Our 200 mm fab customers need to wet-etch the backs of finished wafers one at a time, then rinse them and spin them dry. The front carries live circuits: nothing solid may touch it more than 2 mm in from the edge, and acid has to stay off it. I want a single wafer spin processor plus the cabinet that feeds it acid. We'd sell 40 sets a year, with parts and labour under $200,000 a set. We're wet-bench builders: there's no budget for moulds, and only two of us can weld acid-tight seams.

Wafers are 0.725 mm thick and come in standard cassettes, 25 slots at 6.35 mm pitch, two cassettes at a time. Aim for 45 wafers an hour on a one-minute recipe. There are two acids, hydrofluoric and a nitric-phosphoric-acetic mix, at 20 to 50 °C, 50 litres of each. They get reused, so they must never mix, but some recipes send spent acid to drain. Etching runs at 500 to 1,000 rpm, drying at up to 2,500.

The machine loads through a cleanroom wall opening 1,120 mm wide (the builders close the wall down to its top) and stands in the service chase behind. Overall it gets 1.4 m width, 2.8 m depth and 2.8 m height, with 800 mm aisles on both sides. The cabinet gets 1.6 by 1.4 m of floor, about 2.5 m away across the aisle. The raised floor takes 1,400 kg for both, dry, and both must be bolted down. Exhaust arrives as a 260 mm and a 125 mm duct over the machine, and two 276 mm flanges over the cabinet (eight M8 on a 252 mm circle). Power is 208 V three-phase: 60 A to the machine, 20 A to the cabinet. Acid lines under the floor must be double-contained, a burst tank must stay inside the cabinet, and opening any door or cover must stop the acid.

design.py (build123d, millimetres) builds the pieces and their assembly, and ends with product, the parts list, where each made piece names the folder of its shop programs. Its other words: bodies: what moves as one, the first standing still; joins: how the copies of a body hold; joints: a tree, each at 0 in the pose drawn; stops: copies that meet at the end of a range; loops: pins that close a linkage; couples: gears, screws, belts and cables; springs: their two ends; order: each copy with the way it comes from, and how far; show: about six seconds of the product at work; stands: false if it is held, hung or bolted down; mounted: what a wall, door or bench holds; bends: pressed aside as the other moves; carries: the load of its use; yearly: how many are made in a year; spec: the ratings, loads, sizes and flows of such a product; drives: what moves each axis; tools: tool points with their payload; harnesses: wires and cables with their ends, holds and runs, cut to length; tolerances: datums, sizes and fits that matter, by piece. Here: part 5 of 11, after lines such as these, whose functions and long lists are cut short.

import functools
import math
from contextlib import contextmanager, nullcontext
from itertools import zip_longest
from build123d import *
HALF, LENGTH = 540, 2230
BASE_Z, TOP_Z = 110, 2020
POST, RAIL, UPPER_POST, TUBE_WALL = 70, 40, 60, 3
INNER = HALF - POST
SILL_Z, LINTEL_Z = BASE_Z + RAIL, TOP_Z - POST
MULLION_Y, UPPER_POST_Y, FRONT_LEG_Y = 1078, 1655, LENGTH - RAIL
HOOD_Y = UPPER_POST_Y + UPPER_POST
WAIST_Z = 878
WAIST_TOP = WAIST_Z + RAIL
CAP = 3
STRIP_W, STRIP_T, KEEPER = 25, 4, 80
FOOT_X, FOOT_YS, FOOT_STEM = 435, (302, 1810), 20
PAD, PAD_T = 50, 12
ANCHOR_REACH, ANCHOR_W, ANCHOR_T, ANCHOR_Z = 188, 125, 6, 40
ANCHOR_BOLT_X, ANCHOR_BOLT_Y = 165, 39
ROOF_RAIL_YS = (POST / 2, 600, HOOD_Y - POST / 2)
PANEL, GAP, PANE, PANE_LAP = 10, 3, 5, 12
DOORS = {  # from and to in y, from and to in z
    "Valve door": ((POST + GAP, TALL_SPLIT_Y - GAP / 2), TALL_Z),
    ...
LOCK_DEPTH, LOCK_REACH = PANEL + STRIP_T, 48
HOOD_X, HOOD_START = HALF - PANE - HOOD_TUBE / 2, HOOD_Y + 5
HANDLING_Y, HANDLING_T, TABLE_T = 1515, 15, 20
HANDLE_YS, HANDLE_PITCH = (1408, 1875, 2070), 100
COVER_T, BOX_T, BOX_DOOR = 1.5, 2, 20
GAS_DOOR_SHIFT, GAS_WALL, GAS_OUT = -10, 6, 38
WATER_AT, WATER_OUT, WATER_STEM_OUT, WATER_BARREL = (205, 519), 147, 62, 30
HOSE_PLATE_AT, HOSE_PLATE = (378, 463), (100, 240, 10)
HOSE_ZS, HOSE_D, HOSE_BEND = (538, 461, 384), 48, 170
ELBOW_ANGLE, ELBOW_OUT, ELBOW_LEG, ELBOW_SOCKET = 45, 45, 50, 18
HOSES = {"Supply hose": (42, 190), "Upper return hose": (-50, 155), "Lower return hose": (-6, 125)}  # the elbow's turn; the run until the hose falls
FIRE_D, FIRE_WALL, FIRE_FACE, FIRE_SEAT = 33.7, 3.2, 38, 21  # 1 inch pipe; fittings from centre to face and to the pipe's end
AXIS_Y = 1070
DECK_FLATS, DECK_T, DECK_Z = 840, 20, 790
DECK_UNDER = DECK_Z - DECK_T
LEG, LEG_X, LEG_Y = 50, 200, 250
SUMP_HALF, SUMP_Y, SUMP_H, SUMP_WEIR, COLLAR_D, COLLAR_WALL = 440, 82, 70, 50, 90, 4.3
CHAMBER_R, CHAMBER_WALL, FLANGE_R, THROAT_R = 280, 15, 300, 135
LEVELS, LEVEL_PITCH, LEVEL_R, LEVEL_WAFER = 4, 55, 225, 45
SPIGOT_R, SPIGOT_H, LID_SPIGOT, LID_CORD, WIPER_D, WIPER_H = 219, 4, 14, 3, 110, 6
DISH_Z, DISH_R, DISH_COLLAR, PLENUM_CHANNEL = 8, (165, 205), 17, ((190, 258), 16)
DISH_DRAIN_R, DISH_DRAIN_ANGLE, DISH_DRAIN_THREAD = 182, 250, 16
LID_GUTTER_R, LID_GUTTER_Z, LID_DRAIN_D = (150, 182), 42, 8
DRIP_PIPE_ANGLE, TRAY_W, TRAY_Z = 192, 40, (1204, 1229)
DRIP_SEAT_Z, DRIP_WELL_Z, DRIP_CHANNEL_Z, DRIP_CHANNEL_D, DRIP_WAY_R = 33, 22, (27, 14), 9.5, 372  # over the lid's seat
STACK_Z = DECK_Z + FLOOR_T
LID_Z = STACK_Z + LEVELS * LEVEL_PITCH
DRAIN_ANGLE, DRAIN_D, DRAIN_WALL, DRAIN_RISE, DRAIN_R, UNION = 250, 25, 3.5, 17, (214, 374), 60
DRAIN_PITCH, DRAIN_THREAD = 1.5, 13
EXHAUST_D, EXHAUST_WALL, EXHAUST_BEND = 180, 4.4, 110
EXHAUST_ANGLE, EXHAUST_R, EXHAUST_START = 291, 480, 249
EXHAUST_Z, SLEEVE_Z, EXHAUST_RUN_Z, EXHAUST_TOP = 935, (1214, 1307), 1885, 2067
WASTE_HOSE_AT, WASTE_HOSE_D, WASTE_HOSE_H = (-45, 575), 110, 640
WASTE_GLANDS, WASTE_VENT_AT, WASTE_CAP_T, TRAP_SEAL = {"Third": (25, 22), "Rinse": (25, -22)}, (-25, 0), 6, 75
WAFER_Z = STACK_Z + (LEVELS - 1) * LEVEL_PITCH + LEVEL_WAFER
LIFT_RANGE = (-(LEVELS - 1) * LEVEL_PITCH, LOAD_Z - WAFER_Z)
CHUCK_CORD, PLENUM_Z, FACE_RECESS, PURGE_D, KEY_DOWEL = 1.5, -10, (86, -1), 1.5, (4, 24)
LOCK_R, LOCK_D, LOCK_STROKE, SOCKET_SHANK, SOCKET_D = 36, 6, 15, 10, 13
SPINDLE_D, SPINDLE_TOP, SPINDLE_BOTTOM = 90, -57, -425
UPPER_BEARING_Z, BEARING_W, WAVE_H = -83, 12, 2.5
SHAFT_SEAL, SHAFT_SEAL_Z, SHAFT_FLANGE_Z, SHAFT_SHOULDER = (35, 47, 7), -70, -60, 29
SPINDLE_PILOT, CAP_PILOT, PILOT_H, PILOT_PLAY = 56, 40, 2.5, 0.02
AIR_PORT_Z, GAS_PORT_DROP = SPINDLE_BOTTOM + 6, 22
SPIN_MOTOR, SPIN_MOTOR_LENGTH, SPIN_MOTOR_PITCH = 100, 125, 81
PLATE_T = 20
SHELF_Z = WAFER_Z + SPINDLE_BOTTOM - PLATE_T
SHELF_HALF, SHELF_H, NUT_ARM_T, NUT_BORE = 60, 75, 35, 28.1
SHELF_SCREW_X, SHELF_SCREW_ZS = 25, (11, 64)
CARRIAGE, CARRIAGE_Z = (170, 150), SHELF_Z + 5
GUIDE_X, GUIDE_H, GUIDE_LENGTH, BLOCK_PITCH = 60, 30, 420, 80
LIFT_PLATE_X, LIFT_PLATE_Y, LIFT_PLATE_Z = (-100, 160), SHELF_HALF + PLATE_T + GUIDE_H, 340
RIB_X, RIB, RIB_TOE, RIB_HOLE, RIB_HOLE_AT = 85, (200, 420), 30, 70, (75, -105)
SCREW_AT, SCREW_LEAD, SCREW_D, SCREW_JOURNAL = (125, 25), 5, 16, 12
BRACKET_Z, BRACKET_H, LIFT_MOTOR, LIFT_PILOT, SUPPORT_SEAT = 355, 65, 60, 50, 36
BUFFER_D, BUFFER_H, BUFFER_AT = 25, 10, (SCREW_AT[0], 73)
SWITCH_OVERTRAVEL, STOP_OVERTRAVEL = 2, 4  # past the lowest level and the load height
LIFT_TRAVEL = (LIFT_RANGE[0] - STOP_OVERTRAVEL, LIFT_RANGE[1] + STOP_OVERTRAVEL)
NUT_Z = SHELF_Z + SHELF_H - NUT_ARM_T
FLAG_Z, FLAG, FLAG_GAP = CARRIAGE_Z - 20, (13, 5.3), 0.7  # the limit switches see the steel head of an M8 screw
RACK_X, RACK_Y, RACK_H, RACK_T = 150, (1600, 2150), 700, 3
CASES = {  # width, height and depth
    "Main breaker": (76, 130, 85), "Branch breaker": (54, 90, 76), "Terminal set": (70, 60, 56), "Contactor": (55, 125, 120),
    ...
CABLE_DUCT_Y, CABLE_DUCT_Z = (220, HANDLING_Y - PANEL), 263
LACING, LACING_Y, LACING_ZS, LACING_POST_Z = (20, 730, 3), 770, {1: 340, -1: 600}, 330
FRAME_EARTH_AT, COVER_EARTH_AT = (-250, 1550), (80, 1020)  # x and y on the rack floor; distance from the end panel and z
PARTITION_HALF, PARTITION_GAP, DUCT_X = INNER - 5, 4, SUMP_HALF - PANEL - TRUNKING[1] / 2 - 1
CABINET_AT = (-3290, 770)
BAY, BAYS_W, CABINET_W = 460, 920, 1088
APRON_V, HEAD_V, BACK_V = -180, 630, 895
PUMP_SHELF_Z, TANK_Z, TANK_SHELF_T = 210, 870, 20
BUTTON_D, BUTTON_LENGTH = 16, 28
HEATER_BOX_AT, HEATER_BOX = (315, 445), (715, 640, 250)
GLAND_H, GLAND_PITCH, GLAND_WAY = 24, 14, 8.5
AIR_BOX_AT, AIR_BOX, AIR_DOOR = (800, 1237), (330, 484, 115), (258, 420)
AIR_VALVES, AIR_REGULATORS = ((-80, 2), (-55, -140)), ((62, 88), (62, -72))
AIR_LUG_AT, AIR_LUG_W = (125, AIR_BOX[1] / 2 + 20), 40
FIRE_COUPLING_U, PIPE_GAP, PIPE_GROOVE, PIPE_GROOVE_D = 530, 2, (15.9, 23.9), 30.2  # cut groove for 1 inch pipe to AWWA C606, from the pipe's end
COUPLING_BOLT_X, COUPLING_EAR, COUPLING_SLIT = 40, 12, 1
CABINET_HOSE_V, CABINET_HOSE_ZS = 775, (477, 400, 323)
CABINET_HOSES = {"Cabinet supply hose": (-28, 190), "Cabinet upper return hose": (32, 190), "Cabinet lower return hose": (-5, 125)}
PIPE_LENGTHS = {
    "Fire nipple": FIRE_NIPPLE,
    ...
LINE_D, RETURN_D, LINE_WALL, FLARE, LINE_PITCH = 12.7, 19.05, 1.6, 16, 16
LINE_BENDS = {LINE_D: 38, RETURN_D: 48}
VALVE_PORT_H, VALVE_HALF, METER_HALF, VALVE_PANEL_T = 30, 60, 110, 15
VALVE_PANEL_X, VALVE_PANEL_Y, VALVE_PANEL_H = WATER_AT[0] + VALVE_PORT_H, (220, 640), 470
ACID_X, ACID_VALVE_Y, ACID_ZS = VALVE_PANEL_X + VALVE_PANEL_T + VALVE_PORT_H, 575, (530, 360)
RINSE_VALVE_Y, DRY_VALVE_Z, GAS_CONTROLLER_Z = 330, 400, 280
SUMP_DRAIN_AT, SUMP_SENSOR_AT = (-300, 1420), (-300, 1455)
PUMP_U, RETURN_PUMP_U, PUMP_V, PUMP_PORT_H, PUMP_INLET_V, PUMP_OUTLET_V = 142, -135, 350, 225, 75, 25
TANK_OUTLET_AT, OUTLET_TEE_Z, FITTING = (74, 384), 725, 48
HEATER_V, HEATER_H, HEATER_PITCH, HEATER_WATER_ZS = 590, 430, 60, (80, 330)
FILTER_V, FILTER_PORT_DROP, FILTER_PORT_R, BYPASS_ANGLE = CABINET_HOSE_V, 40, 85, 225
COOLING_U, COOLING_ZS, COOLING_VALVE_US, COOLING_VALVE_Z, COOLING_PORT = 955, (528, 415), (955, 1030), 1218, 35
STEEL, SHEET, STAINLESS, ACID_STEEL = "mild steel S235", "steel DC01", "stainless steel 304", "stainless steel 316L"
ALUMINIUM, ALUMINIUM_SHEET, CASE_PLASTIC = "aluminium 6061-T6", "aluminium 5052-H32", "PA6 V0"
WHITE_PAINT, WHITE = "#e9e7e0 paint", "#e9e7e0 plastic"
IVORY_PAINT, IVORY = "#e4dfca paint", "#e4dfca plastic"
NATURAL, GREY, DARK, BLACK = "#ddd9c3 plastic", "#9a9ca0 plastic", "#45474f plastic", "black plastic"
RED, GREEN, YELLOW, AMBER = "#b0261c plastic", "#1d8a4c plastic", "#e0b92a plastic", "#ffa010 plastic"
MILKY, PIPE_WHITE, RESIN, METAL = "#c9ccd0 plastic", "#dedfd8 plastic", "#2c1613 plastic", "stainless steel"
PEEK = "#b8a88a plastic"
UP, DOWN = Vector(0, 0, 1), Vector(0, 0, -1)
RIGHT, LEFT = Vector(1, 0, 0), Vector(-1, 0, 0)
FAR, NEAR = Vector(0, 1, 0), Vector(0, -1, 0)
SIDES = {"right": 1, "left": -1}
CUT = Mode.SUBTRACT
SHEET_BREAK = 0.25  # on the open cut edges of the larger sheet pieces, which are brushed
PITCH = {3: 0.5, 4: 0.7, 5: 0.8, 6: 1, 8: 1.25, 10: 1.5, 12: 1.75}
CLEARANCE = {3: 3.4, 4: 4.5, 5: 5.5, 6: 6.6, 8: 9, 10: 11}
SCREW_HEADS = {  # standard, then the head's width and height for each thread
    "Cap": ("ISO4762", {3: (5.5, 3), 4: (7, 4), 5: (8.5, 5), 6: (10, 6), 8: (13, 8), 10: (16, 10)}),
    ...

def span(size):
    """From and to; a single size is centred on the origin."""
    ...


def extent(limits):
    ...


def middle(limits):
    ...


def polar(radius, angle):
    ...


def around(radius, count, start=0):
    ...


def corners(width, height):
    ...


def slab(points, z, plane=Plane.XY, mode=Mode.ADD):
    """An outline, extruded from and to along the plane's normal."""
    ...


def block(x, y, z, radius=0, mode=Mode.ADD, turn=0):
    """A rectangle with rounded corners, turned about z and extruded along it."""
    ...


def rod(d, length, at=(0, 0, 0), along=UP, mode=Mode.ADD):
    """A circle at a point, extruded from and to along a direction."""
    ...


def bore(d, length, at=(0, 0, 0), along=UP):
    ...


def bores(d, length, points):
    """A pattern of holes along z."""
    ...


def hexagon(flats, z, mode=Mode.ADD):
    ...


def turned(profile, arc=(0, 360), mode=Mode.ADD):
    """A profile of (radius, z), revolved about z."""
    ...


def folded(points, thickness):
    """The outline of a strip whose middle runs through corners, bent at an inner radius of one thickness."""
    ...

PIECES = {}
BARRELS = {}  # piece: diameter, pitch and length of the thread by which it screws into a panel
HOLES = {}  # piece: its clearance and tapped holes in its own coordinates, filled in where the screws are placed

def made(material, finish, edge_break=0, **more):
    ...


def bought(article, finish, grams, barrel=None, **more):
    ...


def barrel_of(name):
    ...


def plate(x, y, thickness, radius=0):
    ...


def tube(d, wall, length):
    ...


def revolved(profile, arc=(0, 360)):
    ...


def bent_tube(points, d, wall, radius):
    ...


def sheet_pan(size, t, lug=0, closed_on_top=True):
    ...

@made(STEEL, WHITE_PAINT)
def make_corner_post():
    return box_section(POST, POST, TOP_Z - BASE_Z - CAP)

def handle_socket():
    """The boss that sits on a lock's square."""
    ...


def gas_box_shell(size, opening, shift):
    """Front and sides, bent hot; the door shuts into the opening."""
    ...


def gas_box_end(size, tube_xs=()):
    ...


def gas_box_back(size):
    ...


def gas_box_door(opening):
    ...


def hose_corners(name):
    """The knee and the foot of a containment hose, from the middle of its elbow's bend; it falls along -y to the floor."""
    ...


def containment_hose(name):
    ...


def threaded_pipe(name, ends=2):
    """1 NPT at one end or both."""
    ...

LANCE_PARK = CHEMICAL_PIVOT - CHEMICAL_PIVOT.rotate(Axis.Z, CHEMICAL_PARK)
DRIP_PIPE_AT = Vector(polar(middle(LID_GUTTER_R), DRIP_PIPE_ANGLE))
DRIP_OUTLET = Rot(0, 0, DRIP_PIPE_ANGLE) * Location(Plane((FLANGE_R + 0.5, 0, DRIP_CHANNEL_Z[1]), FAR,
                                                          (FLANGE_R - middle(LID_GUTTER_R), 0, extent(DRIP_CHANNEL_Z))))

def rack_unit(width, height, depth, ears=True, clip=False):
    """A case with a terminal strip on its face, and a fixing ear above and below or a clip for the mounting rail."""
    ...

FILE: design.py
@bought("PVDF cable gland M40, IP68, with an FKM face seal and an FKM insert for two cables of 8.5", WHITE, 60, (40, 1.5, 15), material="PVDF")
def make_heater_gland():
    """It screws into the bay's wall from the wet side, and its barrel lines the hole in the steel box."""
    with BuildPart() as piece:
        hexagon(50, (0, 7))
        turned([(0, 7), (23, 7), (23, GLAND_H, 6), (0, GLAND_H)])
        barrel_of("Heater gland")
        bore(32, (-BARRELS["Heater gland"][2], GLAND_H - 10))
        bores(GLAND_WAY, (0, GLAND_H), pair(GLAND_PITCH))
    return piece.part


@made(SHEET, IVORY_PAINT, edge_break=SHEET_BREAK)
def make_heater_box_door():
    return sheet_pan((*HEATER_BOX[:2], BOX_DOOR), BOX_T)


@made(SHEET, IVORY_PAINT)
def make_heater_box_leg():
    height = HEATER_BOX_AT[1] - HEATER_BOX[1] / 2
    with BuildPart() as piece:
        slab(folded([(70, -BOX_T / 2), (0, -BOX_T / 2), (0, BOX_T / 2 - height), (70, BOX_T / 2 - height)], BOX_T), HEATER_BOX[2] - 16, Plane.YZ)
    return piece.part


@made("PP", IVORY)
def make_air_box_shell():
    return gas_box_shell(AIR_BOX, AIR_DOOR, 0)


@made("PP", IVORY)
def make_air_box_top():
    with BuildPart() as piece:
        add(gas_box_end(AIR_BOX))
        block([AIR_LUG_AT[0] + x for x in span(AIR_LUG_W + 8)], (-PANEL, PANEL), GAS_WALL, 4, CUT)
    return piece.part


@made("PP", IVORY)
def make_air_box_bottom():
    return gas_box_end(AIR_BOX, [x for x, _ in AIR_VALVES])


@made("PP", IVORY)
def make_air_box_back():
    """A fixing lug stands out over the box."""
    (left, right), root, tip = [AIR_LUG_AT[0] + x for x in span(AIR_LUG_W)], AIR_BOX[1] / 2 - GAS_WALL, AIR_LUG_AT[1] + 14
    with BuildPart() as piece:
        add(gas_box_back(AIR_BOX))
        slab([(left - 8, root), (left, root, 4), (left, tip, 4), (right, tip, 4), (right, root, 4), (right + 8, root),
              (right + 8, root - 8), (left - 8, root - 8)], (0, PANEL))
    return piece.part


@made("PVC", "clear")
def make_air_box_door():
    return gas_box_door(AIR_DOOR)


@bought("leak sensor amplifier in a clear-lidded box, 24 V", GREY, 300)
def make_leak_amplifier():
    return rack_unit(*CASES["Leak amplifier"])


def square_button():
    """It is pushed straight into its hole; two spring latches catch behind a wall of 2."""
    r, root = BUTTON_D / 2, -17
    with BuildPart() as piece:
        block(23.5, 20, (0, 5), 1)
        block(19, 16, (5, 9), 1)
        rod(BUTTON_D, (-BUTTON_LENGTH, 0))
        for hand in (1, -1):
            block(sorted((hand * (r - 3), hand * r)), 6, (root, -1), mode=CUT)
            latch = [(r - 1.4, root), (r - 0.2, root), (r - 0.2, -7), (r + 0.6, -BOX_T - 0.6), (r + 0.6, -BOX_T), (r - 1.4, -BOX_T)]
            slab([(hand * x, z) for x, z in latch], 3, Plane.XZ)
    return piece.part


@bought("snap-in lit push button 16 mm, red, 24 V", RED, 14, material=CASE_PLASTIC)
def make_red_button():
    return square_button()


@bought("snap-in lit push button 16 mm, green, 24 V", GREEN, 14, material=CASE_PLASTIC)
def make_green_button():
    return square_button()


@bought("snap-in lit push button 16 mm, yellow, 24 V", YELLOW, 14, material=CASE_PLASTIC)
def make_yellow_button():
    return square_button()


def instrument(name, width, height, keys=0):
    with BuildPart() as piece:
        block(width, height, (0, 8), 2)
        block(0.75 * width, (-0.05 * height, 0.35 * height), (7, 8), mode=CUT)
        if keys:
            pitch = 0.8 * width / keys
            with BuildSketch(Plane((0, -0.28 * height, 8))), GridLocations(pitch, 0, keys, 1):
                RectangleRounded(0.7 * pitch, 0.2 * height, 1)
            extrude(amount=1.5)
        barrel_of(name)
    return piece.part


@bought("digital panel meter 48 x 24, 24 V", BLACK, 50, (16, 1, 35))
def make_panel_meter():
    return instrument("Panel meter", 48, 24)


@bought("process timer 48 x 48, 24 V", GREY, 110, (22, 1.5, 60))
def make_panel_timer():
    return instrument("Panel timer", 48, 48, keys=5)


@bought("flow display 105 x 48, 24 V", GREY, 160, (22, 1.5, 40))
def make_flow_display():
    return instrument("Flow display", 105, 48, keys=6)


@made("PVC", IVORY)
def make_instrument_blank():
    return plate(54, 56, PANE, 2)


@bought("toggle switch on-off-on, 24 V", "chrome", 15, (12, 0.75, 20))
def make_toggle_switch():
    """One tests the lamps, one silences the buzzer, and one sets the tanks' filling to automatic, off or by hand."""
    with BuildPart() as piece:
        hexagon(14, (0, 2))
        turned([(0, 2), (6, 2), (6, 8), (1.5, 8), (3, 24, 2), (0, 24)])
        barrel_of("Toggle switch")
    return piece.part


@bought("buzzer 22 mm, 24 V", DARK, 25, (22, 1.5, 30))
def make_buzzer():
    with BuildPart() as piece:
        turned([(0, 0), (16, 0), (16, 6), (10, 6), (10, 4), (0, 4)])
        barrel_of("Buzzer")
    return piece.part


@bought("rotary isolator 208 V 25 A with guard ring", YELLOW, 160, (22, 1.5, 45))
def make_cabinet_isolator():
    with BuildPart() as piece:
        turned([(0, 0), (42, 0), (42, 22), (39, 22), (39, 3), (0, 3)])
        block(48, 48, (3, 9), 3)
        block(12, (-26, 18), (9, 30), 4)
        barrel_of("Cabinet isolator")
    return piece.part


@bought("round louvred vent 124", IVORY, 60, (48, 2, 12))
def make_louvred_vent():
    with BuildPart() as piece:
        turned([(0, 0), (62, 0), (60, 7), (0, 7)])
        for y in range(-42, 43, 12):
            block(2 * math.sqrt(52 ** 2 - y ** 2), (y - 3, y + 3), (2, 7), mode=CUT)
        barrel_of("Louvred vent")
        bore(42, (-12, 3))
    return piece.part


@bought("circular connector with back shell, 57 poles", BLACK, 70, (22, 1.5, 14))
def make_box_connector():
    with BuildPart() as piece:
        turned([(0, 0), (19, 0), (19, 22), (15, 24), (15, 44), (9, 52), (9, 60), (0, 60)])
        barrel_of("Box connector")
    return piece.part


@bought("wing handle for a quarter-turn lock", "chrome", 60, material="zinc")
def make_wing_latch():
    with BuildPart() as piece:
        block(28, 70, (5.5, 9), 4)
        block(10, 56, (9, 20), 3)
        handle_socket()
    return piece.part


@bought("panel needle valve 3/8 with lever, for cooling water", BLACK, 180, (22, 1.5, 45))
def make_cooling_valve():
    with BuildPart() as piece:
        rod(44, (0, 8))
        rod(20, (8, 26))
        block(26, (-58, 12), (22, 34), 4)
        barrel_of("Cooling valve")
        bore(6, 24, DOWN * COOLING_PORT, FAR)
    return piece.part


@threaded_pipe("Fire drop")
def make_fire_drop():
    return tube(FIRE_D, FIRE_WALL, PIPE_LENGTHS["Fire drop"])


def grooved_pipe(name):
    """It is threaded at z = 0, and grooved for the coupling at its other end."""
    length, r, root = PIPE_LENGTHS[name], FIRE_D / 2, PIPE_GROOVE_D / 2
    high, low = (length - z for z in PIPE_GROOVE)
    return revolved([(r - FIRE_WALL, 0), (r, 0), (r, low), (root, low), (root, high), (r, high), (r, length), (r - FIRE_WALL, length)])


@threaded_pipe("Fire header", 1)
def make_fire_header():
    return grooved_pipe("Fire header")


@threaded_pipe("Fire header stub", 1)
def make_fire_header_stub():
    return grooved_pipe("Fire header stub")


@bought("housing half of a rigid grooved coupling 1 inch, with gasket and captive nut", "#a8402a paint", 270, material="ductile iron")
def make_coupling_half():
    """Its two keys lie in the grooves of the pipes' ends."""
    inner, outer = (2 * z + PIPE_GAP for z in PIPE_GROOVE)
    with BuildPart() as piece:
        rod(60, outer - 1)
        block(104, 2 * COUPLING_EAR, 28, 6)
        rod(17, (0, 22), (-COUPLING_BOLT_X, 0, 0), FAR)
        bore(PIPE_GROOVE_D, outer)
        bore(FIRE_D, inner + 1)
        block(110, (-40, COUPLING_SLIT / 2), outer, mode=CUT)
    return piece.part


@threaded_pipe("Fire header end")
def make_fire_header_end():
    return tube(FIRE_D, FIRE_WALL, PIPE_LENGTHS["Fire header end"])


@threaded_pipe("Cabinet fire riser", 1)
def make_cabinet_fire_riser():
    return tube(FIRE_D, FIRE_WALL, PIPE_LENGTHS["Cabinet fire riser"])


@bought("containment hose 48 x 4, 510 long", MILKY, 360, material="PVC")
def make_cabinet_supply_hose():
    return containment_hose("Cabinet supply hose")


@bought("containment hose 48 x 4, 430 long", MILKY, 310, material="PVC")
def make_cabinet_upper_return_hose():
    return containment_hose("Cabinet upper return hose")


@bought("containment hose 48 x 4, 320 long", MILKY, 230, material="PVC")
def make_cabinet_lower_return_hose():
    return containment_hose("Cabinet lower return hose")


# ======== Liquid lines, formed hot

CABINET = Pos(*CABINET_AT) * Rot(0, 0, 90)
LINES = {}  # piece: its tube, the corners of its centre line, and their radii


def line(name, d, *points, hose=None, shift=0):
    """Notes a line; with a hose, it goes on through that containment hose to the floor, shifted off its middle."""
    points, radii = [Vector(point) for point in points], [LINE_BENDS[d]] * len(points)
    if hose:
        if hose in HOSES:
            bend = Plane((HOSE_PLATE_AT[0], -HOSE_PLATE[2] - ELBOW_OUT, HOSE_ZS[list(HOSES).index(hose)]), RIGHT, NEAR)
        else:
            bend = Plane((-BAY / 2 - ELBOW_OUT, CABINET_HOSE_V, CABINET_HOSE_ZS[list(CABINET_HOSES).index(hose)]), NEAR, LEFT)
        points += [bend.from_local_coords(point + RIGHT * shift) for point in (Vector(), *hose_corners(hose))]
    LINES[name] = (d, points, radii + [HOSE_BEND])


def lay_out_process_lines():
    """Water and both acids to their valves; from the gutters, the acids back to their hoses and the rest to waste, all falling."""
    line("Water line", LINE_D, *[(WATER_AT[0], y, WATER_AT[1]) for y in (WATER_BARREL - FLARE, RINSE_VALVE_Y - VALVE_HALF + FLARE)])
    x, meter_y = HOSE_PLATE_AT[0], ACID_VALVE_Y - VALVE_HALF - 2 * METER_HALF
    for name, z, shift, y in zip(("First", "Second"), ACID_ZS, span(LINE_PITCH), (60, 120)):
        line(f"{name} acid line", LINE_D, (ACID_X, meter_y + FLARE, z), (ACID_X, meter_y - 60, z), (x + shift, y, HOSE_ZS[0]), hose="Supply hose",
             shift=shift)

    def gutter(level, run):
        return [Vector(*polar(DRAIN_R[1] + UNION + r, DRAIN_ANGLE), STACK_Z + level * LEVEL_PITCH + DRAIN_RISE) + FAR * AXIS_Y for r in (-FLARE, run)]

    for name, level, hose, z in (("First", 1, "Upper", HOSE_ZS[1]), ("Second", 0, "Lower", HOSE_ZS[2])):
        line(f"{name} gutter line", RETURN_D, *gutter(level, 60 + 30 * level), (-165, 440, z + 220), (150, 110, z + 16), (x, 80, z + 2),
             hose=f"{hose} return hose")
    for name, level, run in (("Third", 2, 70), ("Rinse", 3, 110)):
        start, corner = gutter(level, run)
        over_waste = Vector(*WASTE_HOSE_AT, corner.Z - 15) + WASTE_GLANDS[name]
        line(f"{name} gutter line", RETURN_D, start, corner, over_waste, (over_waste.X, over_waste.Y, SILL_Z + WASTE_HOSE_H - 80))


def lay_out_bay_lines():
    """Tank, pump, heat exchanger and filter feed the supply hose; a second pump takes the return."""
    port_z, heater_z, filter_z = PUMP_SHELF_Z + PUMP_PORT_H - FLARE, PUMP_SHELF_Z + HEATER_H - FLARE, TANK_Z - TANK_SHELF_T - FILTER_PORT_DROP
    inlet_v, outlet_v, (cold_v, warm_v) = PUMP_V + PUMP_INLET_V, PUMP_V + PUMP_OUTLET_V, (HEATER_V + v for v in span(HEATER_PITCH))
    tee, head, reach = Vector(*TANK_OUTLET_AT, OUTLET_TEE_Z), Vector(PUMP_U, FILTER_V, filter_z), FILTER_PORT_R - FLARE
    line("Suction line", RETURN_D, tee + DOWN * (FITTING - FLARE), tee + DOWN * 110, (PUMP_U, inlet_v, port_z + 80), (PUMP_U, inlet_v, port_z))
    line("Discharge line", LINE_D, (PUMP_U, outlet_v, port_z), (PUMP_U, outlet_v, heater_z + 85), (PUMP_U, cold_v, heater_z + 85),
         (PUMP_U, cold_v, heater_z))
    line("Filter line", LINE_D, (PUMP_U, warm_v, heater_z), (PUMP_U, warm_v, filter_z), head + NEAR * reach)
    for bay, (name, hose, shift) in enumerate(zip(("First", "Second"), ("upper", "lower"), span(LINE_PITCH))):
        across, u = RIGHT * BAY * bay, BAY * bay + RETURN_PUMP_U
        line(f"{name} supply line", LINE_D, head + across + LEFT * reach, head + across + LEFT * 220,
             (BAY * bay + PUMP_U - 220, CABINET_HOSE_V + shift, CABINET_HOSE_ZS[0]), hose="Cabinet supply hose", shift=-shift)
        line(f"{name} return line", RETURN_D, (u, inlet_v, port_z), (u, inlet_v, port_z + 110), (u, inlet_v + 150, port_z + 110),
             (u, CABINET_HOSE_V, CABINET_HOSE_ZS[bay + 1]), hose=f"Cabinet {hose} return hose")


lay_out_process_lines()
lay_out_bay_lines()


def line_sizes(name):
    """Corners from its first end, diameter, wall and radii."""
    d, points, radii = LINES[name]
    return [point - points[0] for point in points], d, LINE_WALL, radii


pfa_line = made("PFA", MILKY, flexible=True)


@pfa_line
def make_water_line():
    return bent_tube(*line_sizes("Water line"))


@pfa_line
def make_first_acid_line():
    return bent_tube(*line_sizes("First acid line"))


@pfa_line
def make_second_acid_line():
    return bent_tube(*line_sizes("Second acid line"))


@pfa_line
def make_first_gutter_line():
    return bent_tube(*line_sizes("First gutter line"))


@pfa_line
def make_second_gutter_line():
    return bent_tube(*line_sizes("Second gutter line"))


@pfa_line
def make_third_gutter_line():
    return bent_tube(*line_sizes("Third gutter line"))


@pfa_line
def make_rinse_gutter_line():
    return bent_tube(*line_sizes("Rinse gutter line"))


@pfa_line
def make_suction_line():
    return bent_tube(*line_sizes("Suction line"))


@pfa_line
def make_discharge_line():
    return bent_tube(*line_sizes("Discharge line"))


@pfa_line
def make_filter_line():
    return bent_tube(*line_sizes("Filter line"))


@pfa_line
def make_first_supply_line():
    return bent_tube(*line_sizes("First supply line"))


@pfa_line
def make_second_supply_line():
    return bent_tube(*line_sizes("Second supply line"))


@pfa_line
def make_first_return_line():
    return bent_tube(*line_sizes("First return line"))


@pfa_line
def make_second_return_line():
    return bent_tube(*line_sizes("Second return line"))


# ======== Putting it together: places, fasteners, joints and order

PLACES, BODY_OF, EARTH_STUDS = {}, {}, {}
JOINS, JOINTS, DRIVES, STOPS, COUPLES, LOOPS, SPRINGS = [], [], [], [], [], [], []
ORDER = []
OPEN_STEPS = [ORDER]


def seat(origin, normal=UP, across=RIGHT):
    return Location(Plane(origin, x_dir=across, z_dir=normal))


def way(place, direction=UP):
    return (place * Pos(direction)).position - place.position


def numbers(vector):
    return [round(v, 4) + 0.0 for v in vector]


def piece_of(copy):
    return copy.rpartition("-")[0]


def place_of(copy):
    name, _, number = copy.rpartition("-")
    return PLACES[name][int(number) - 1]


def copies_of(*names):
    return [f"{name}-{k + 1}" for name in names for k in range(len(PLACES[name]))]


def lay(name, place, body="frame"):
    PLACES.setdefault(name, []).append(place)
    copy = f"{name}-{len(PLACES[name])}"
    BODY_OF[copy] = body
    return copy


def put(copies, *moves):
    """A step of the order; the moves lead from the final place outward."""
    step = {"put": list(copies)}
    if OPEN_STEPS[-1] and len(moves) == 1:
        step |= {"from": numbers(moves[0].normalized()), "travel": round(moves[0].length, 1)}
    elif OPEN_STEPS[-1]:
        step["path"] = [numbers(move) for move in moves]
    OPEN_STEPS[-1].append(step)


def fit(name, place, *moves, body="frame", to=(), by="weld"):
    """Lays a copy, puts it on (along its own z unless moves are given) and joins it."""
    copy = lay(name, place, body)
    put([copy], *(moves or [way(place) * 100]))
    JOINS.extend([copy, other, by] for other in to)
    return copy


@contextmanager
def built_aside(name, *moves):
    OPEN_STEPS.append([])
    yield
    steps = OPEN_STEPS.pop()
    OPEN_STEPS[-1].append({"group": name, "steps": steps})
    put(["@" + name], *moves)


def drill(copy, mouth, **sizes):
    """Notes a hole on the copy's piece, unless another copy has asked for it from this face or the opposite one."""
    local = place_of(copy).inverse() * mouth
    holes = HOLES.setdefault(piece_of(copy), [])
    for hole in holes:
        x, y, z = (local.inverse() * Pos(hole["at"])).position if hole["d"] == sizes["d"] else RIGHT
        if math.hypot(x, y) < 0.01 and -0.01 < -z < 0.01 + (0 if "countersink" in sizes else sizes["depth"]):
            hole["depth"] = max(hole["depth"], sizes["depth"])
            return
    holes.append({"at": numbers(local.position), "along": numbers(way(local, DOWN)), **sizes})


def screw(kind, d, length, face, points, through, into, grip, sunk=0, tapped=0, then=(), wetted=False):
    """Screws at points of a face pass the grip and hold in a tapped hole; sunk heads sit in counterbores; then: the rest of their way out."""
    standard, heads = SCREW_HEADS[kind]
    name = f"{kind} screw M{d}x{length}"
    PIECES[name] = {"bought": f"{standard} M{d}x{length}", **({"material": "PEEK", "finish": PEEK} if wetted else {"finish": METAL})}
    head = {"countersink": heads[d][0]} if kind == "Countersunk" else {"counterbore": [heads[d][0] + 1, sunk]} if sunk else {}
    for point in points:
        for copy in through:
            drill(copy, face * Pos(*point), d=CLEARANCE[d], depth=grip, **(head if copy == through[0] else {}))
        drill(into, face * Pos(*point, -grip), d=d, depth=tapped or round(length + sunk - grip + d, 2), tap=d, pitch=PITCH[d])
    put([lay(name, face * Pos(*point, -sunk), BODY_OF[into]) for point in points], way(face) * (length + sunk + 2), *then)


def mount(name, place, panel, sheet=0, also=(), wall=PANEL, beyond=10):
    """A unit's barrel screws into a plastic panel, or passes thin sheet and takes a ring nut."""
    d, pitch, length = BARRELS[name]
    copy = lay(name, place, BODY_OF[panel])
    put([copy, *also], way(place) * (length + beyond))
    if sheet:
        drill(panel, place, d=d + 0.3, depth=sheet)
        fit(f"Ring nut {d}", place * Pos(0, 0, -sheet) * FLIP, way(place) * -(length + 2), body=BODY_OF[panel])
    else:
        drill(panel, place, d=d, depth=wall, tap=d, pitch=pitch)
    return copy


def panel_unit(name, place, panel, sheet=0):
    """A unit without a thread snaps in; a plastic panel is counterbored for its latches from behind."""
    if name in BARRELS:
        return mount(name, place, panel, sheet)
    relief = {} if sheet else {"counterbore": [BUTTON_D + 3, PANEL - BOX_T]}
    drill(panel, over(place, -(sheet or PANEL)) * FLIP, d=BUTTON_D + 0.2, depth=sheet or PANEL, **relief)
    return fit(name, place, way(place) * 40, to=[panel], by="snap")


def plumb(name, *units, axes=Pos()):
    """Threads a line into its place; the flare nuts of the units grip its ends."""
    copy = lay(name, axes * Pos(LINES[name][1][0]))
    OPEN_STEPS[-1].append({"put": [copy], "in_place": "threaded"})
    JOINS.extend([copy, unit, "crimp"] for unit in units)


def axis_joint(name, kind, on, place, limits=None, along=UP, **more):
    """A joint along an axis of the place; the body that it moves bears its name."""
    JOINTS.append({"name": name, "type": kind, "on": on, "moves": name, "at": numbers(place.position), "axis": numbers(way(place, along)),
                   **({"range": list(limits)} if limits else {}), **more})
    return name


def drive(name, by, rated, peak, speed, brake=False, **more):
    DRIVES.append({"joint": name, "by": list(by), "rated": rated, "peak": peak, "speed": speed, "brake": brake, **more})


def on_end(x, z, out=0):
    return seat((x, -out, z), NEAR)


def on_side(side, y, z, out=0):
    return seat((side * (HALF + out), y, z), RIGHT * side, FAR * side)


def on_front(x, z, out=0):
    return seat((x, LENGTH + PANEL + out, z), FAR, LEFT)


def on_axis(z, x=0, y=0):
    return Pos(x, AXIS_Y + y, z)


def radial(angle, z, radius):
    """A place round the chamber's axis whose z points outward."""
    return over(on_axis(z) * Rot(0, 0, angle) * RADIAL, radius)


def pair(pitch):
    return [(x, 0) for x in span(pitch)]


def upright_pair(pitch):
    return [(0, y) for y in span(pitch)]


def diagonal(width, height):
    return list(zip(span(width), span(height)))


def over(place, height):
    return place * Pos(0, 0, height)


FLIP = Rot(180, 0, 0)
RADIAL = Rot(0, 90, 0)
CENTRE = [(0, 0)]


def on_bay_front(u, z, v=0):
    return CABINET * seat((u, v, z), NEAR)


def on_bay_back(u, z, v=BACK_V):
    return CABINET * seat((u, v, z), FAR, LEFT)


def on_bay_side(v, z, out=0):
    return CABINET * seat((-out, v, z), LEFT, NEAR)


def member(name, side):
    """The copy of a frame member on that side."""
    return f"{name}-{1 if side > 0 else 2}"


def anchor(place):
    """A slotted plate takes the foot's stem, and is bolted to a block on the floor."""
    with built_aside(f"anchor {len(PLACES.get('Anchor block', [])) + 1}", way(place, RIGHT) * 60):
        base = fit("Anchor block", place * Pos(ANCHOR_BOLT_X, 0))
        holder = fit("Anchor plate", over(place, ANCHOR_Z))
        screw("Hexagon", 10, 30, over(place, ANCHOR_Z + ANCHOR_T) * Pos(ANCHOR_BOLT_X, 0), upright_pair(2 * ANCHOR_BOLT_Y), [holder], base,
              ANCHOR_T)


LOCKS = {"Chamber door": (624, 600), "Gripper door": (1627, 1612), "Lift door": (1622, 1640)}  # y of the locks and of their keepers
LOCK_INSET = 54
BASE_RAIL_YS = (PANEL + POST / 2, FOOT_YS[0], AXIS_Y - LEG_Y, AXIS_Y + LEG_Y, FOOT_YS[1], LENGTH - POST / 2)
WAIST_RAIL_YS = (HANDLING_Y + POST / 2, LENGTH - POST / 2)
ROOF_RAILS = [f"Cross rail-{len(BASE_RAIL_YS) + len(WAIST_RAIL_YS) + k + 1}" for k in range(len(ROOF_RAIL_YS))]


def build_frame():
    across = {BASE_Z: ("Cross rail", BASE_RAIL_YS), WAIST_Z: ("Cross rail", WAIST_RAIL_YS), TOP_Z - RAIL: ("Cross rail", ROOF_RAIL_YS)}
    for side in SIDES.values():
        x, outward = side * (HALF - POST / 2), RIGHT * side * 150
        post = fit("Corner post", Pos(x, POST / 2, BASE_Z), outward)
        fit("Post cap", Pos(x, POST / 2, TOP_Z - CAP), to=[post])
        sill = fit("Sill", seat((x, POST, BASE_Z + RAIL / 2), FAR), outward, to=[post])
        lintel = fit("Lintel", seat((x, POST, LINTEL_Z + POST / 2), FAR), outward, to=[post])
        fit("Post cap", seat((x, HOOD_Y, LINTEL_Z + POST / 2), FAR), to=[lintel])
        fit("Roof handle", seat((side * HOOD_X, HANDLE_YS[0], TOP_Z), UP, FAR), to=[lintel])
        mullion = fit("Mullion", Pos(x, MULLION_Y + RAIL / 2, SILL_Z) * Rot(0, 0, 90 - 90 * side), outward, to=[sill, lintel])
        waist = fit("Waist rail", seat((x, MULLION_Y + RAIL, WAIST_Z + RAIL / 2), FAR), outward, to=[mullion])
        fit("Upper post", Pos(side * (HALF - UPPER_POST / 2), UPPER_POST_Y + UPPER_POST / 2, WAIST_TOP), outward, to=[waist, lintel])
        fit("Front leg", Pos(x, FRONT_LEG_Y + RAIL / 2, SILL_Z), outward, to=[sill, waist])
        for name, rails in zip(LOCKS, ((sill, lintel), (waist, lintel), (sill, waist))):
            for z, inward, rail in zip(DOORS[name][1], (1, -1), rails):
                fit("Lock keeper", on_side(side, LOCKS[name][1], z + inward * (STRIP_W / 2 - GAP), -LOCK_DEPTH), to=[rail])
    for (z, (name, ys)), carrier in zip(across.items(), ("Sill", "Waist rail", "Lintel")):
        for y in ys:
            entry = NEAR if y < POST else DOWN if z == BASE_Z else UP
            turn = Rot(0, 0, 180 * (y < POST))  # its plain side faces outward
            place = Pos(0, y, z + RAIL / 2) * turn * seat((-INNER, 0, 0), RIGHT, FAR)
            fit(name, place, entry * 150, to=copies_of("Corner post" if y < POST else carrier))
    for side in SIDES.values():
        fit("Panel upright", on_end(side * (INNER - STRIP_W / 2), SILL_Z, -LOCK_DEPTH), to=[member("Corner post", side)])
    fit("Panel header", on_end(0, TOP_Z - RAIL, -LOCK_DEPTH), to=[ROOF_RAILS[0]])
    base_rails = dict(zip(BASE_RAIL_YS, copies_of("Cross rail")))
    floor = fit("Rack floor", Pos(0, HANDLING_Y + 2, SILL_Z), FAR * 800, to=[base_rails[y] for y in BASE_RAIL_YS[-2:]])
    earth_point("Frame", Pos(*FRAME_EARTH_AT, SILL_Z + RACK_T), floor)
    for x, y in corners(2 * LEG_X, 2 * LEG_Y):
        leg = fit("Deck leg", on_axis(SILL_Z, x, y), to=[base_rails[AXIS_Y + y]])
        fit("Deck pad", on_axis(DECK_UNDER - PAD_T, x, y), to=[leg])
    fit("Lacing bar", on_end(LACING[0] / 2 - INNER, LACING_POST_Z, 8 - POST), FAR * 100, to=[member("Corner post", -1)])
    feet = [Pos(side * FOOT_X, y) * Rot(0, 0, 90 - 90 * side) for side in SIDES.values() for y in FOOT_YS]
    for foot, y in zip(feet, FOOT_YS * 2):
        boss = fit("Foot boss", over(foot, BASE_Z - RAIL), DOWN * 60, to=[base_rails[y]])
        drill(boss, over(foot, BASE_Z), d=FOOT_STEM, depth=RAIL, tap=FOOT_STEM, pitch=2.5)
    for foot in feet:
        fit("Levelling foot", foot, DOWN * 60)
        anchor(foot)

def build_sump():
    z = SILL_Z + PANEL
    floor = fit("Sump floor", on_axis(SILL_Z), UP * 800, NEAR * 1600)  # it lies on the rails without screws, and the partition holds it
    drill(floor, Pos(*SUMP_DRAIN_AT, z), d=DRAIN_D, depth=PANEL, tap=DRAIN_D, pitch=DRAIN_PITCH)
    fit("Drain stub", Pos(*SUMP_DRAIN_AT, z) * FLIP, DOWN * 60)  # flush with the floor, and on into the building's acid drain
    for x in (SUMP_HALF - PANEL, -SUMP_HALF):
        fit("Sump side", seat((x, SUMP_Y, z), RIGHT, FAR), UP * 100, NEAR * 1600, to=[floor])
    fit("Sump end", on_end(0, z, -SUMP_Y - PANEL), to=[floor, *copies_of("Sump side")])
    for x, y in corners(2 * LEG_X, 2 * LEG_Y):
        fit("Sump collar", on_axis(z, x, y), UP * 2000, to=[floor])
    wall = fit("Partition", on_end(0, z, -HANDLING_Y), UP * 2000, to=[floor, *copies_of("Sump side")])
    screw("Cap", 5, 20, on_end(0, WAIST_Z + RAIL / 2, PANEL - HANDLING_Y), pair(700), [wall], "Cross rail-7", PANEL)
    for side in SIDES.values():
        y = HANDLING_Y - 1.5 * PANEL
        wing = fit("Partition wing", seat((0, y, SILL_Z), NEAR * side, RIGHT * side), RIGHT * side * 150, to=[wall, member("Sump side", side)])
        fit("Partition seal", on_side(side, y, SILL_Z, -PANEL - PARTITION_GAP), to=[wing], by="glue")
    fit("Leak sensor", Pos(*SUMP_SENSOR_AT, z), UP * 2000, to=[floor], by="glue")
    for (side, height), legs, carrier in zip(LACING_ZS.items(), (copies_of("Deck leg")[2:], copies_of("Deck leg")[:2]), copies_of("Sump side")):
        fit("Lacing bar", seat((side * (LEG_X + LEG / 2), LACING_Y, height), RIGHT * side, DOWN * side), RIGHT * side * 160, NEAR * 1600, to=legs)
        start = seat((side * (SUMP_HALF - PANEL), CABLE_DUCT_Y[0], CABLE_DUCT_Z), LEFT * side, FAR)
        fit("Cable duct", start, way(start) * 20, UP * 30, NEAR * 1600, to=[carrier])
    with built_aside("valve panel", UP * 60, NEAR * 800):
        panel = fit("Valve panel", seat((VALVE_PANEL_X, middle(VALVE_PANEL_Y), z), RIGHT, FAR), to=[floor])
        behind = [seat((VALVE_PANEL_X, RINSE_VALVE_Y, height), LEFT, FAR) for height in (WATER_AT[1], DRY_VALVE_Z, GAS_CONTROLLER_Z)]
        before = [seat((VALVE_PANEL_X + VALVE_PANEL_T, ACID_VALVE_Y, height), RIGHT, FAR) for height in ACID_ZS]
        for name, places in (("Dispense valve", behind[:2]), ("Acid valve", before)):
            for place in places:
                screw("Cap", 5, 20, over(place, 8), diagonal(44, 70), [fit(name, place)], panel, 8)
        screw("Button", 4, 16, over(behind[2], 3), diagonal(70, 52), [fit("Gas controller", behind[2])], panel, 3)
        for valve, height in zip(copies_of("Acid valve"), ACID_ZS):
            fit("Flow meter", seat((ACID_X, ACID_VALVE_Y - VALVE_HALF - METER_HALF, height), FAR), NEAR * 40, to=[valve], by="crimp")
    fit("Waste hose", Pos(*WASTE_HOSE_AT, z), UP * 240, NEAR * 800, to=[floor], by="glue")


def build_spindle(lift, spin):
    """Shaft, bearings and motor on their shelf."""
    wafer, shelf_top = on_axis(WAFER_Z), on_axis(SHELF_Z + SHELF_H)
    housing = fit("Spindle housing", wafer, body=lift)
    fit("Preload spring", over(wafer, SPINDLE_BOTTOM + BEARING_W), DOWN * 40, body=lift)
    seats = []
    for z, entry in ((UPPER_BEARING_Z, UP), (SPINDLE_BOTTOM, DOWN)):
        inner, outer = lay("Spindle bearing inner ring", over(wafer, z), spin), lay("Spindle bearing outer ring", over(wafer, z), lift)
        put([inner, outer], entry * 40)
        seats.append(inner)
    JOINS.append(["Spindle bearing outer ring-1", housing, "press"])  # the lower one slides, under the spring
    fit("Spindle seal", over(wafer, SHAFT_SEAL_Z), UP * 40, body=lift, to=[housing], by="press")
    shaft = fit("Spindle shaft", wafer, UP * 560, body=spin, to=seats, by="press")
    for d, depth in ((2.5, 2.5), (PURGE_D, 14.5)):  # nitrogen purges the gap over the seal
        drill(shaft, radial(0, WAFER_Z + SHAFT_FLANGE_Z - 2, SHAFT_SEAL[0] / 2), d=d, depth=depth)
    fit("Spindle nut", over(wafer, SPINDLE_BOTTOM - 7), DOWN * 180, body=spin)
    top = over(wafer, SPINDLE_TOP) * Pos(LOCK_R, 0)
    plunger = lay("Locking rod", top, axis_joint("locking rod", "slide", lift, top, (0, LOCK_STROKE)))
    drive("locking rod", [mount("Locking cylinder", top, housing, also=[plunger], wall=43), plunger], 22, 27, 100)
    drill(housing, top, d=8, depth=SPINDLE_TOP - AIR_PORT_Z)  # air to the cylinder
    drill(housing, radial(0, WAFER_Z + AIR_PORT_Z, SPINDLE_D / 2), d=5, depth=SPINDLE_D / 2 - LOCK_R, tap=5, pitch=PITCH[5])
    shelf = fit("Spindle shelf", on_axis(SHELF_Z), DOWN * 180, body=lift)
    screw("Cap", 6, 30, on_axis(SHELF_Z) * FLIP, around(LOCK_R, 4, 45), [shelf], housing, PLATE_T, 7)
    back = on_axis(SHELF_Z - SPIN_MOTOR_LENGTH)
    motor = [lay("Spin motor case", on_axis(SHELF_Z), lift), lay("Spin motor rotor", over(back, PILOT_H + 1), spin)]
    put(motor, DOWN * 180)
    JOINS.append([motor[1], shaft, "clamp"])
    drive(spin, motor, 2.4, 7.2, 18000)
    screw("Cap", 6, 30, shelf_top, corners(SPIN_MOTOR_PITCH, SPIN_MOTOR_PITCH), [shelf], motor[0], SHELF_H, SHELF_H - PLATE_T)
    screw("Button", 4, 16, over(back, -8) * FLIP, around(26, 2), [fit("Gas feed cap", back, DOWN * 40, body=lift)], motor[0], 8)
    drill("Gas feed cap-1", radial(300, back.position.Z - GAS_PORT_DROP, 18), d=8, depth=12, tap=8, pitch=1)
    return shelf


def build_lift(deck, lift, spin):
    face = seat((0, AXIS_Y + LIFT_PLATE_Y, 0), NEAR)
    column = fit("Lift plate", over(face, -PLATE_T) * Pos(0, LIFT_PLATE_Z), DOWN * 50)
    screw("Cap", 8, 30, on_axis(DECK_Z, middle(LIFT_PLATE_X), LIFT_PLATE_Y + PLATE_T / 2), pair(220) + CENTRE, [deck], column, DECK_T, 9)
    for x in span(2 * RIB_X):
        corner = on_axis(DECK_UNDER, x, LIFT_PLATE_Y + PLATE_T)
        rib = fit("Lift rib", corner * seat(LEFT * PLATE_T / 2, RIGHT, FAR), DOWN * 50)
        screw("Cap", 8, 30, over(corner, DECK_T), [(0, RIB[0] / 2), (0, RIB[0] - 20)], [deck], rib, DECK_T, 9)
        screw("Cap", 8, 30, face * Pos(x, DECK_UNDER - RIB[1] / 2), upright_pair(RIB[1] - 100) + CENTRE, [column], rib, PLATE_T, 9)
    blocks = []
    for x in span(2 * GUIDE_X):
        track = face * Pos(x, DECK_UNDER - 5 - GUIDE_LENGTH / 2)
        screw("Cap", 5, 20, over(track, 17.5), upright_pair(360) + upright_pair(120), [fit("Guide rail", track)], column, 17.5, 8)
        blocks += [fit("Guide block", face * Pos(x, CARRIAGE_Z - z), DOWN * 400, body=lift) for z in span(BLOCK_PITCH)]
    back = over(face, GUIDE_H) * Pos(0, CARRIAGE_Z)
    with built_aside("lift carriage", NEAR * 100):
        carriage = fit("Lift carriage", back, body=lift)
        screw("Hexagon", 8, 20, over(face, GUIDE_H) * Pos(0, FLAG_Z) * FLIP, CENTRE, [], carriage, 0)
    for runner in blocks:
        screw("Cap", 5, 20, over(place_of(runner), GUIDE_H + PLATE_T), corners(32, 36), [carriage], runner, PLATE_T, 6)
    with built_aside("spindle", DOWN * 600):
        shelf = build_spindle(lift, spin)
        arm = on_axis(NUT_Z + NUT_ARM_T / 2, *BUFFER_AT)
        upper, lower = (mount("Lift buffer", over(arm * turn, NUT_ARM_T / 2), shelf, wall=13) for turn in (Pos(), FLIP))
    joint, dowels = face * Pos(0, SHELF_Z + middle(SHELF_SCREW_ZS)), pair(2 * SHELF_SCREW_X)
    screws, (d, length) = corners(2 * SHELF_SCREW_X, extent(SHELF_SCREW_ZS)), KEY_DOWEL
    for point in screws + dowels:  # key and drift reach these through the lift plate
        drill(column, joint * Pos(point), d=15, depth=PLATE_T)
    for point in dowels:
        mouth = joint * Pos(*point, GUIDE_H) * FLIP
        drill(carriage, mouth, d=d, depth=PLATE_T, ream=True)
        drill(shelf, over(mouth, -PLATE_T), d=d, depth=length / 2, ream=True)
        fit("Locating dowel", over(mouth, -PLATE_T - length / 2), FAR * 120, body=lift, to=[shelf], by="press")
    screw("Cap", 8, 30, over(joint, GUIDE_H) * FLIP, screws, [carriage], shelf, PLATE_T, 6)
    for limit, end in zip(LIFT_RANGE, span(FLAG[0] + 2 * SWITCH_OVERTRAVEL)):
        mount("Limit switch", over(face, -PLATE_T) * Pos(0, FLAG_Z + limit + end) * FLIP, column, wall=PLATE_T, beyond=30)
    line = on_axis(0, *SCREW_AT)
    turning = axis_joint("lift screw", "hinge", "frame", over(line, BRACKET_Z + BRACKET_H))
    rings = [lay("Screw bearing inner ring", over(line, DECK_UNDER), turning), lay("Screw bearing outer ring", over(line, DECK_UNDER))]
    put(rings, DOWN * 30, RIGHT * 400)
    bracket_top = over(line, BRACKET_Z + BRACKET_H)
    spindle, nut = lay("Ball screw", bracket_top, turning), lay("Ball nut", over(line, NUT_Z) * FLIP, lift)
    put([spindle, nut], DOWN * 500)
    JOINS.extend([[rings[1], deck, "press"], [rings[0], spindle, "press"]])
    screw("Cap", 5, 20, over(place_of(nut), 10), around(19, 4, 45), [nut], shelf, 10)
    with built_aside("lift drive", DOWN * 200):
        bracket = fit("Screw bracket", over(line, BRACKET_Z))
        drill(bracket, line * seat((0, -LIFT_MOTOR / 2 - 2, BRACKET_Z + 30), NEAR), d=20, depth=20)  # for the key of the coupling
        motor = [lay("Lift motor case", over(line, BRACKET_Z)), lay("Lift motor shaft", over(line, BRACKET_Z), turning)]
        put(motor, DOWN * 50)
        screw("Cap", 5, 20, over(line, BRACKET_Z - 8) * FLIP, around(35, 2, 45), [motor[0]], bracket, 8)
        fit("Lift coupling", over(line, BRACKET_Z + 30), body=turning, to=[motor[1], spindle], by="clamp")
        support = [lay("Screw support", bracket_top), lay("Screw support sleeve", over(bracket_top, -18), turning)]
        put(support, UP * 40)
        screw("Cap", 4, 30, over(bracket_top, 11), around(22.5, 3), [support[0]], bracket, 11)
    screw("Cap", 6, 30, over(face, -PLATE_T) * Pos(SCREW_AT[0], BRACKET_Z + BRACKET_H / 2) * FLIP, corners(40, 40), [column], bracket, PLATE_T)
    STOPS.extend({"joint": lift, "at": end, "between": met} for end, met in zip(LIFT_TRAVEL, ([lower, bracket], [upper, deck])))
    COUPLES.append({"follows": turning, "drive": lift, "ratio": -360 / SCREW_LEAD, "between": [spindle, nut], "unit": True})
    drive(lift, motor, 1400, 4200, 250, brake=True)


def build_chamber(deck):
    with built_aside("chamber", UP * 300):
        floor = fit("Chamber floor", on_axis(DECK_Z))
        fit("Spindle wiper", on_axis(DECK_Z), DOWN * 20, to=[floor], by="press")
        drill(floor, on_axis(DECK_Z, *polar(DISH_DRAIN_R, DISH_DRAIN_ANGLE)) * FLIP, d=DISH_DRAIN_THREAD, depth=DISH_Z,
              tap=DISH_DRAIN_THREAD, pitch=DRAIN_PITCH)
        wall = fit("Chamber wall", on_axis(STACK_Z), to=[floor])
        drill(wall, radial(EXHAUST_ANGLE, EXHAUST_Z, CHAMBER_R), d=EXHAUST_D + 0.2, depth=CHAMBER_R - EXHAUST_START + 1)
        stub = fit("Exhaust stub", radial(EXHAUST_ANGLE, EXHAUST_Z, EXHAUST_START), to=[wall])
        fit("Stub collar", radial(EXHAUST_ANGLE, EXHAUST_Z, CHAMBER_R), to=[stub])
        for z in range(STACK_Z, LID_Z, LEVEL_PITCH):
            gutter = fit("Level ring", on_axis(z) * Rot(0, 0, DRAIN_ANGLE), UP * 250)
            drill(wall, radial(DRAIN_ANGLE, z + DRAIN_RISE, CHAMBER_R), d=DRAIN_D + 0.2, depth=CHAMBER_WALL + 1)
            drill(gutter, radial(DRAIN_ANGLE, z + DRAIN_RISE, LEVEL_R), d=DRAIN_D, depth=19, tap=DRAIN_D, pitch=DRAIN_PITCH)
            outlet = radial(DRAIN_ANGLE, z + DRAIN_RISE, DRAIN_R[0])
            with built_aside(f"drain of {gutter.lower()}", way(outlet) * 100):  # it unscrews, and the ring lifts out
                fit("Return union" if z < STACK_Z + len(ACID_ZS) * LEVEL_PITCH else "Drain union", over(outlet, extent(DRAIN_R)),
                    to=[fit("Drain stub", outlet)])
    screw("Cap", 8, 30, on_axis(DECK_UNDER) * FLIP, around(LEVEL_R + 15, 4, 45), [deck], floor, DECK_T, 9, 24)
    with built_aside("chamber lid", UP * 100):
        lid = fit("Chamber lid", on_axis(LID_Z))
        fit("Lid seal", on_axis(LID_Z - LID_SPIGOT / 2), DOWN * 30)
        for point in around(middle(LID_GUTTER_R), 3, 90):
            drill(lid, on_axis(LID_Z + LID_GUTTER_Z, *point), d=LID_DRAIN_D, depth=LID_GUTTER_Z)
        drill(lid, on_axis(LID_Z) * DRIP_OUTLET, d=DRIP_CHANNEL_D, depth=FLANGE_R - middle(LID_GUTTER_R))
        place = on_axis(TRAY_Z[0]) * seat(DRIP_PIPE_AT, UP, LANCE_PARK - DRIP_PIPE_AT)
        fit("Drip pipe", over(place, PANEL) * FLIP, UP * 60, to=[lid])
        drill(fit("Drip tray", place), place * FLIP, d=DRAIN_D, depth=PANEL, tap=DRAIN_D, pitch=DRAIN_PITCH)
    screw("Cap", 6, 30, on_axis(LID_Z + 30), around(CHAMBER_R - CHAMBER_WALL / 2, 4, 45), [lid], wall, 30, 15)
    return lid
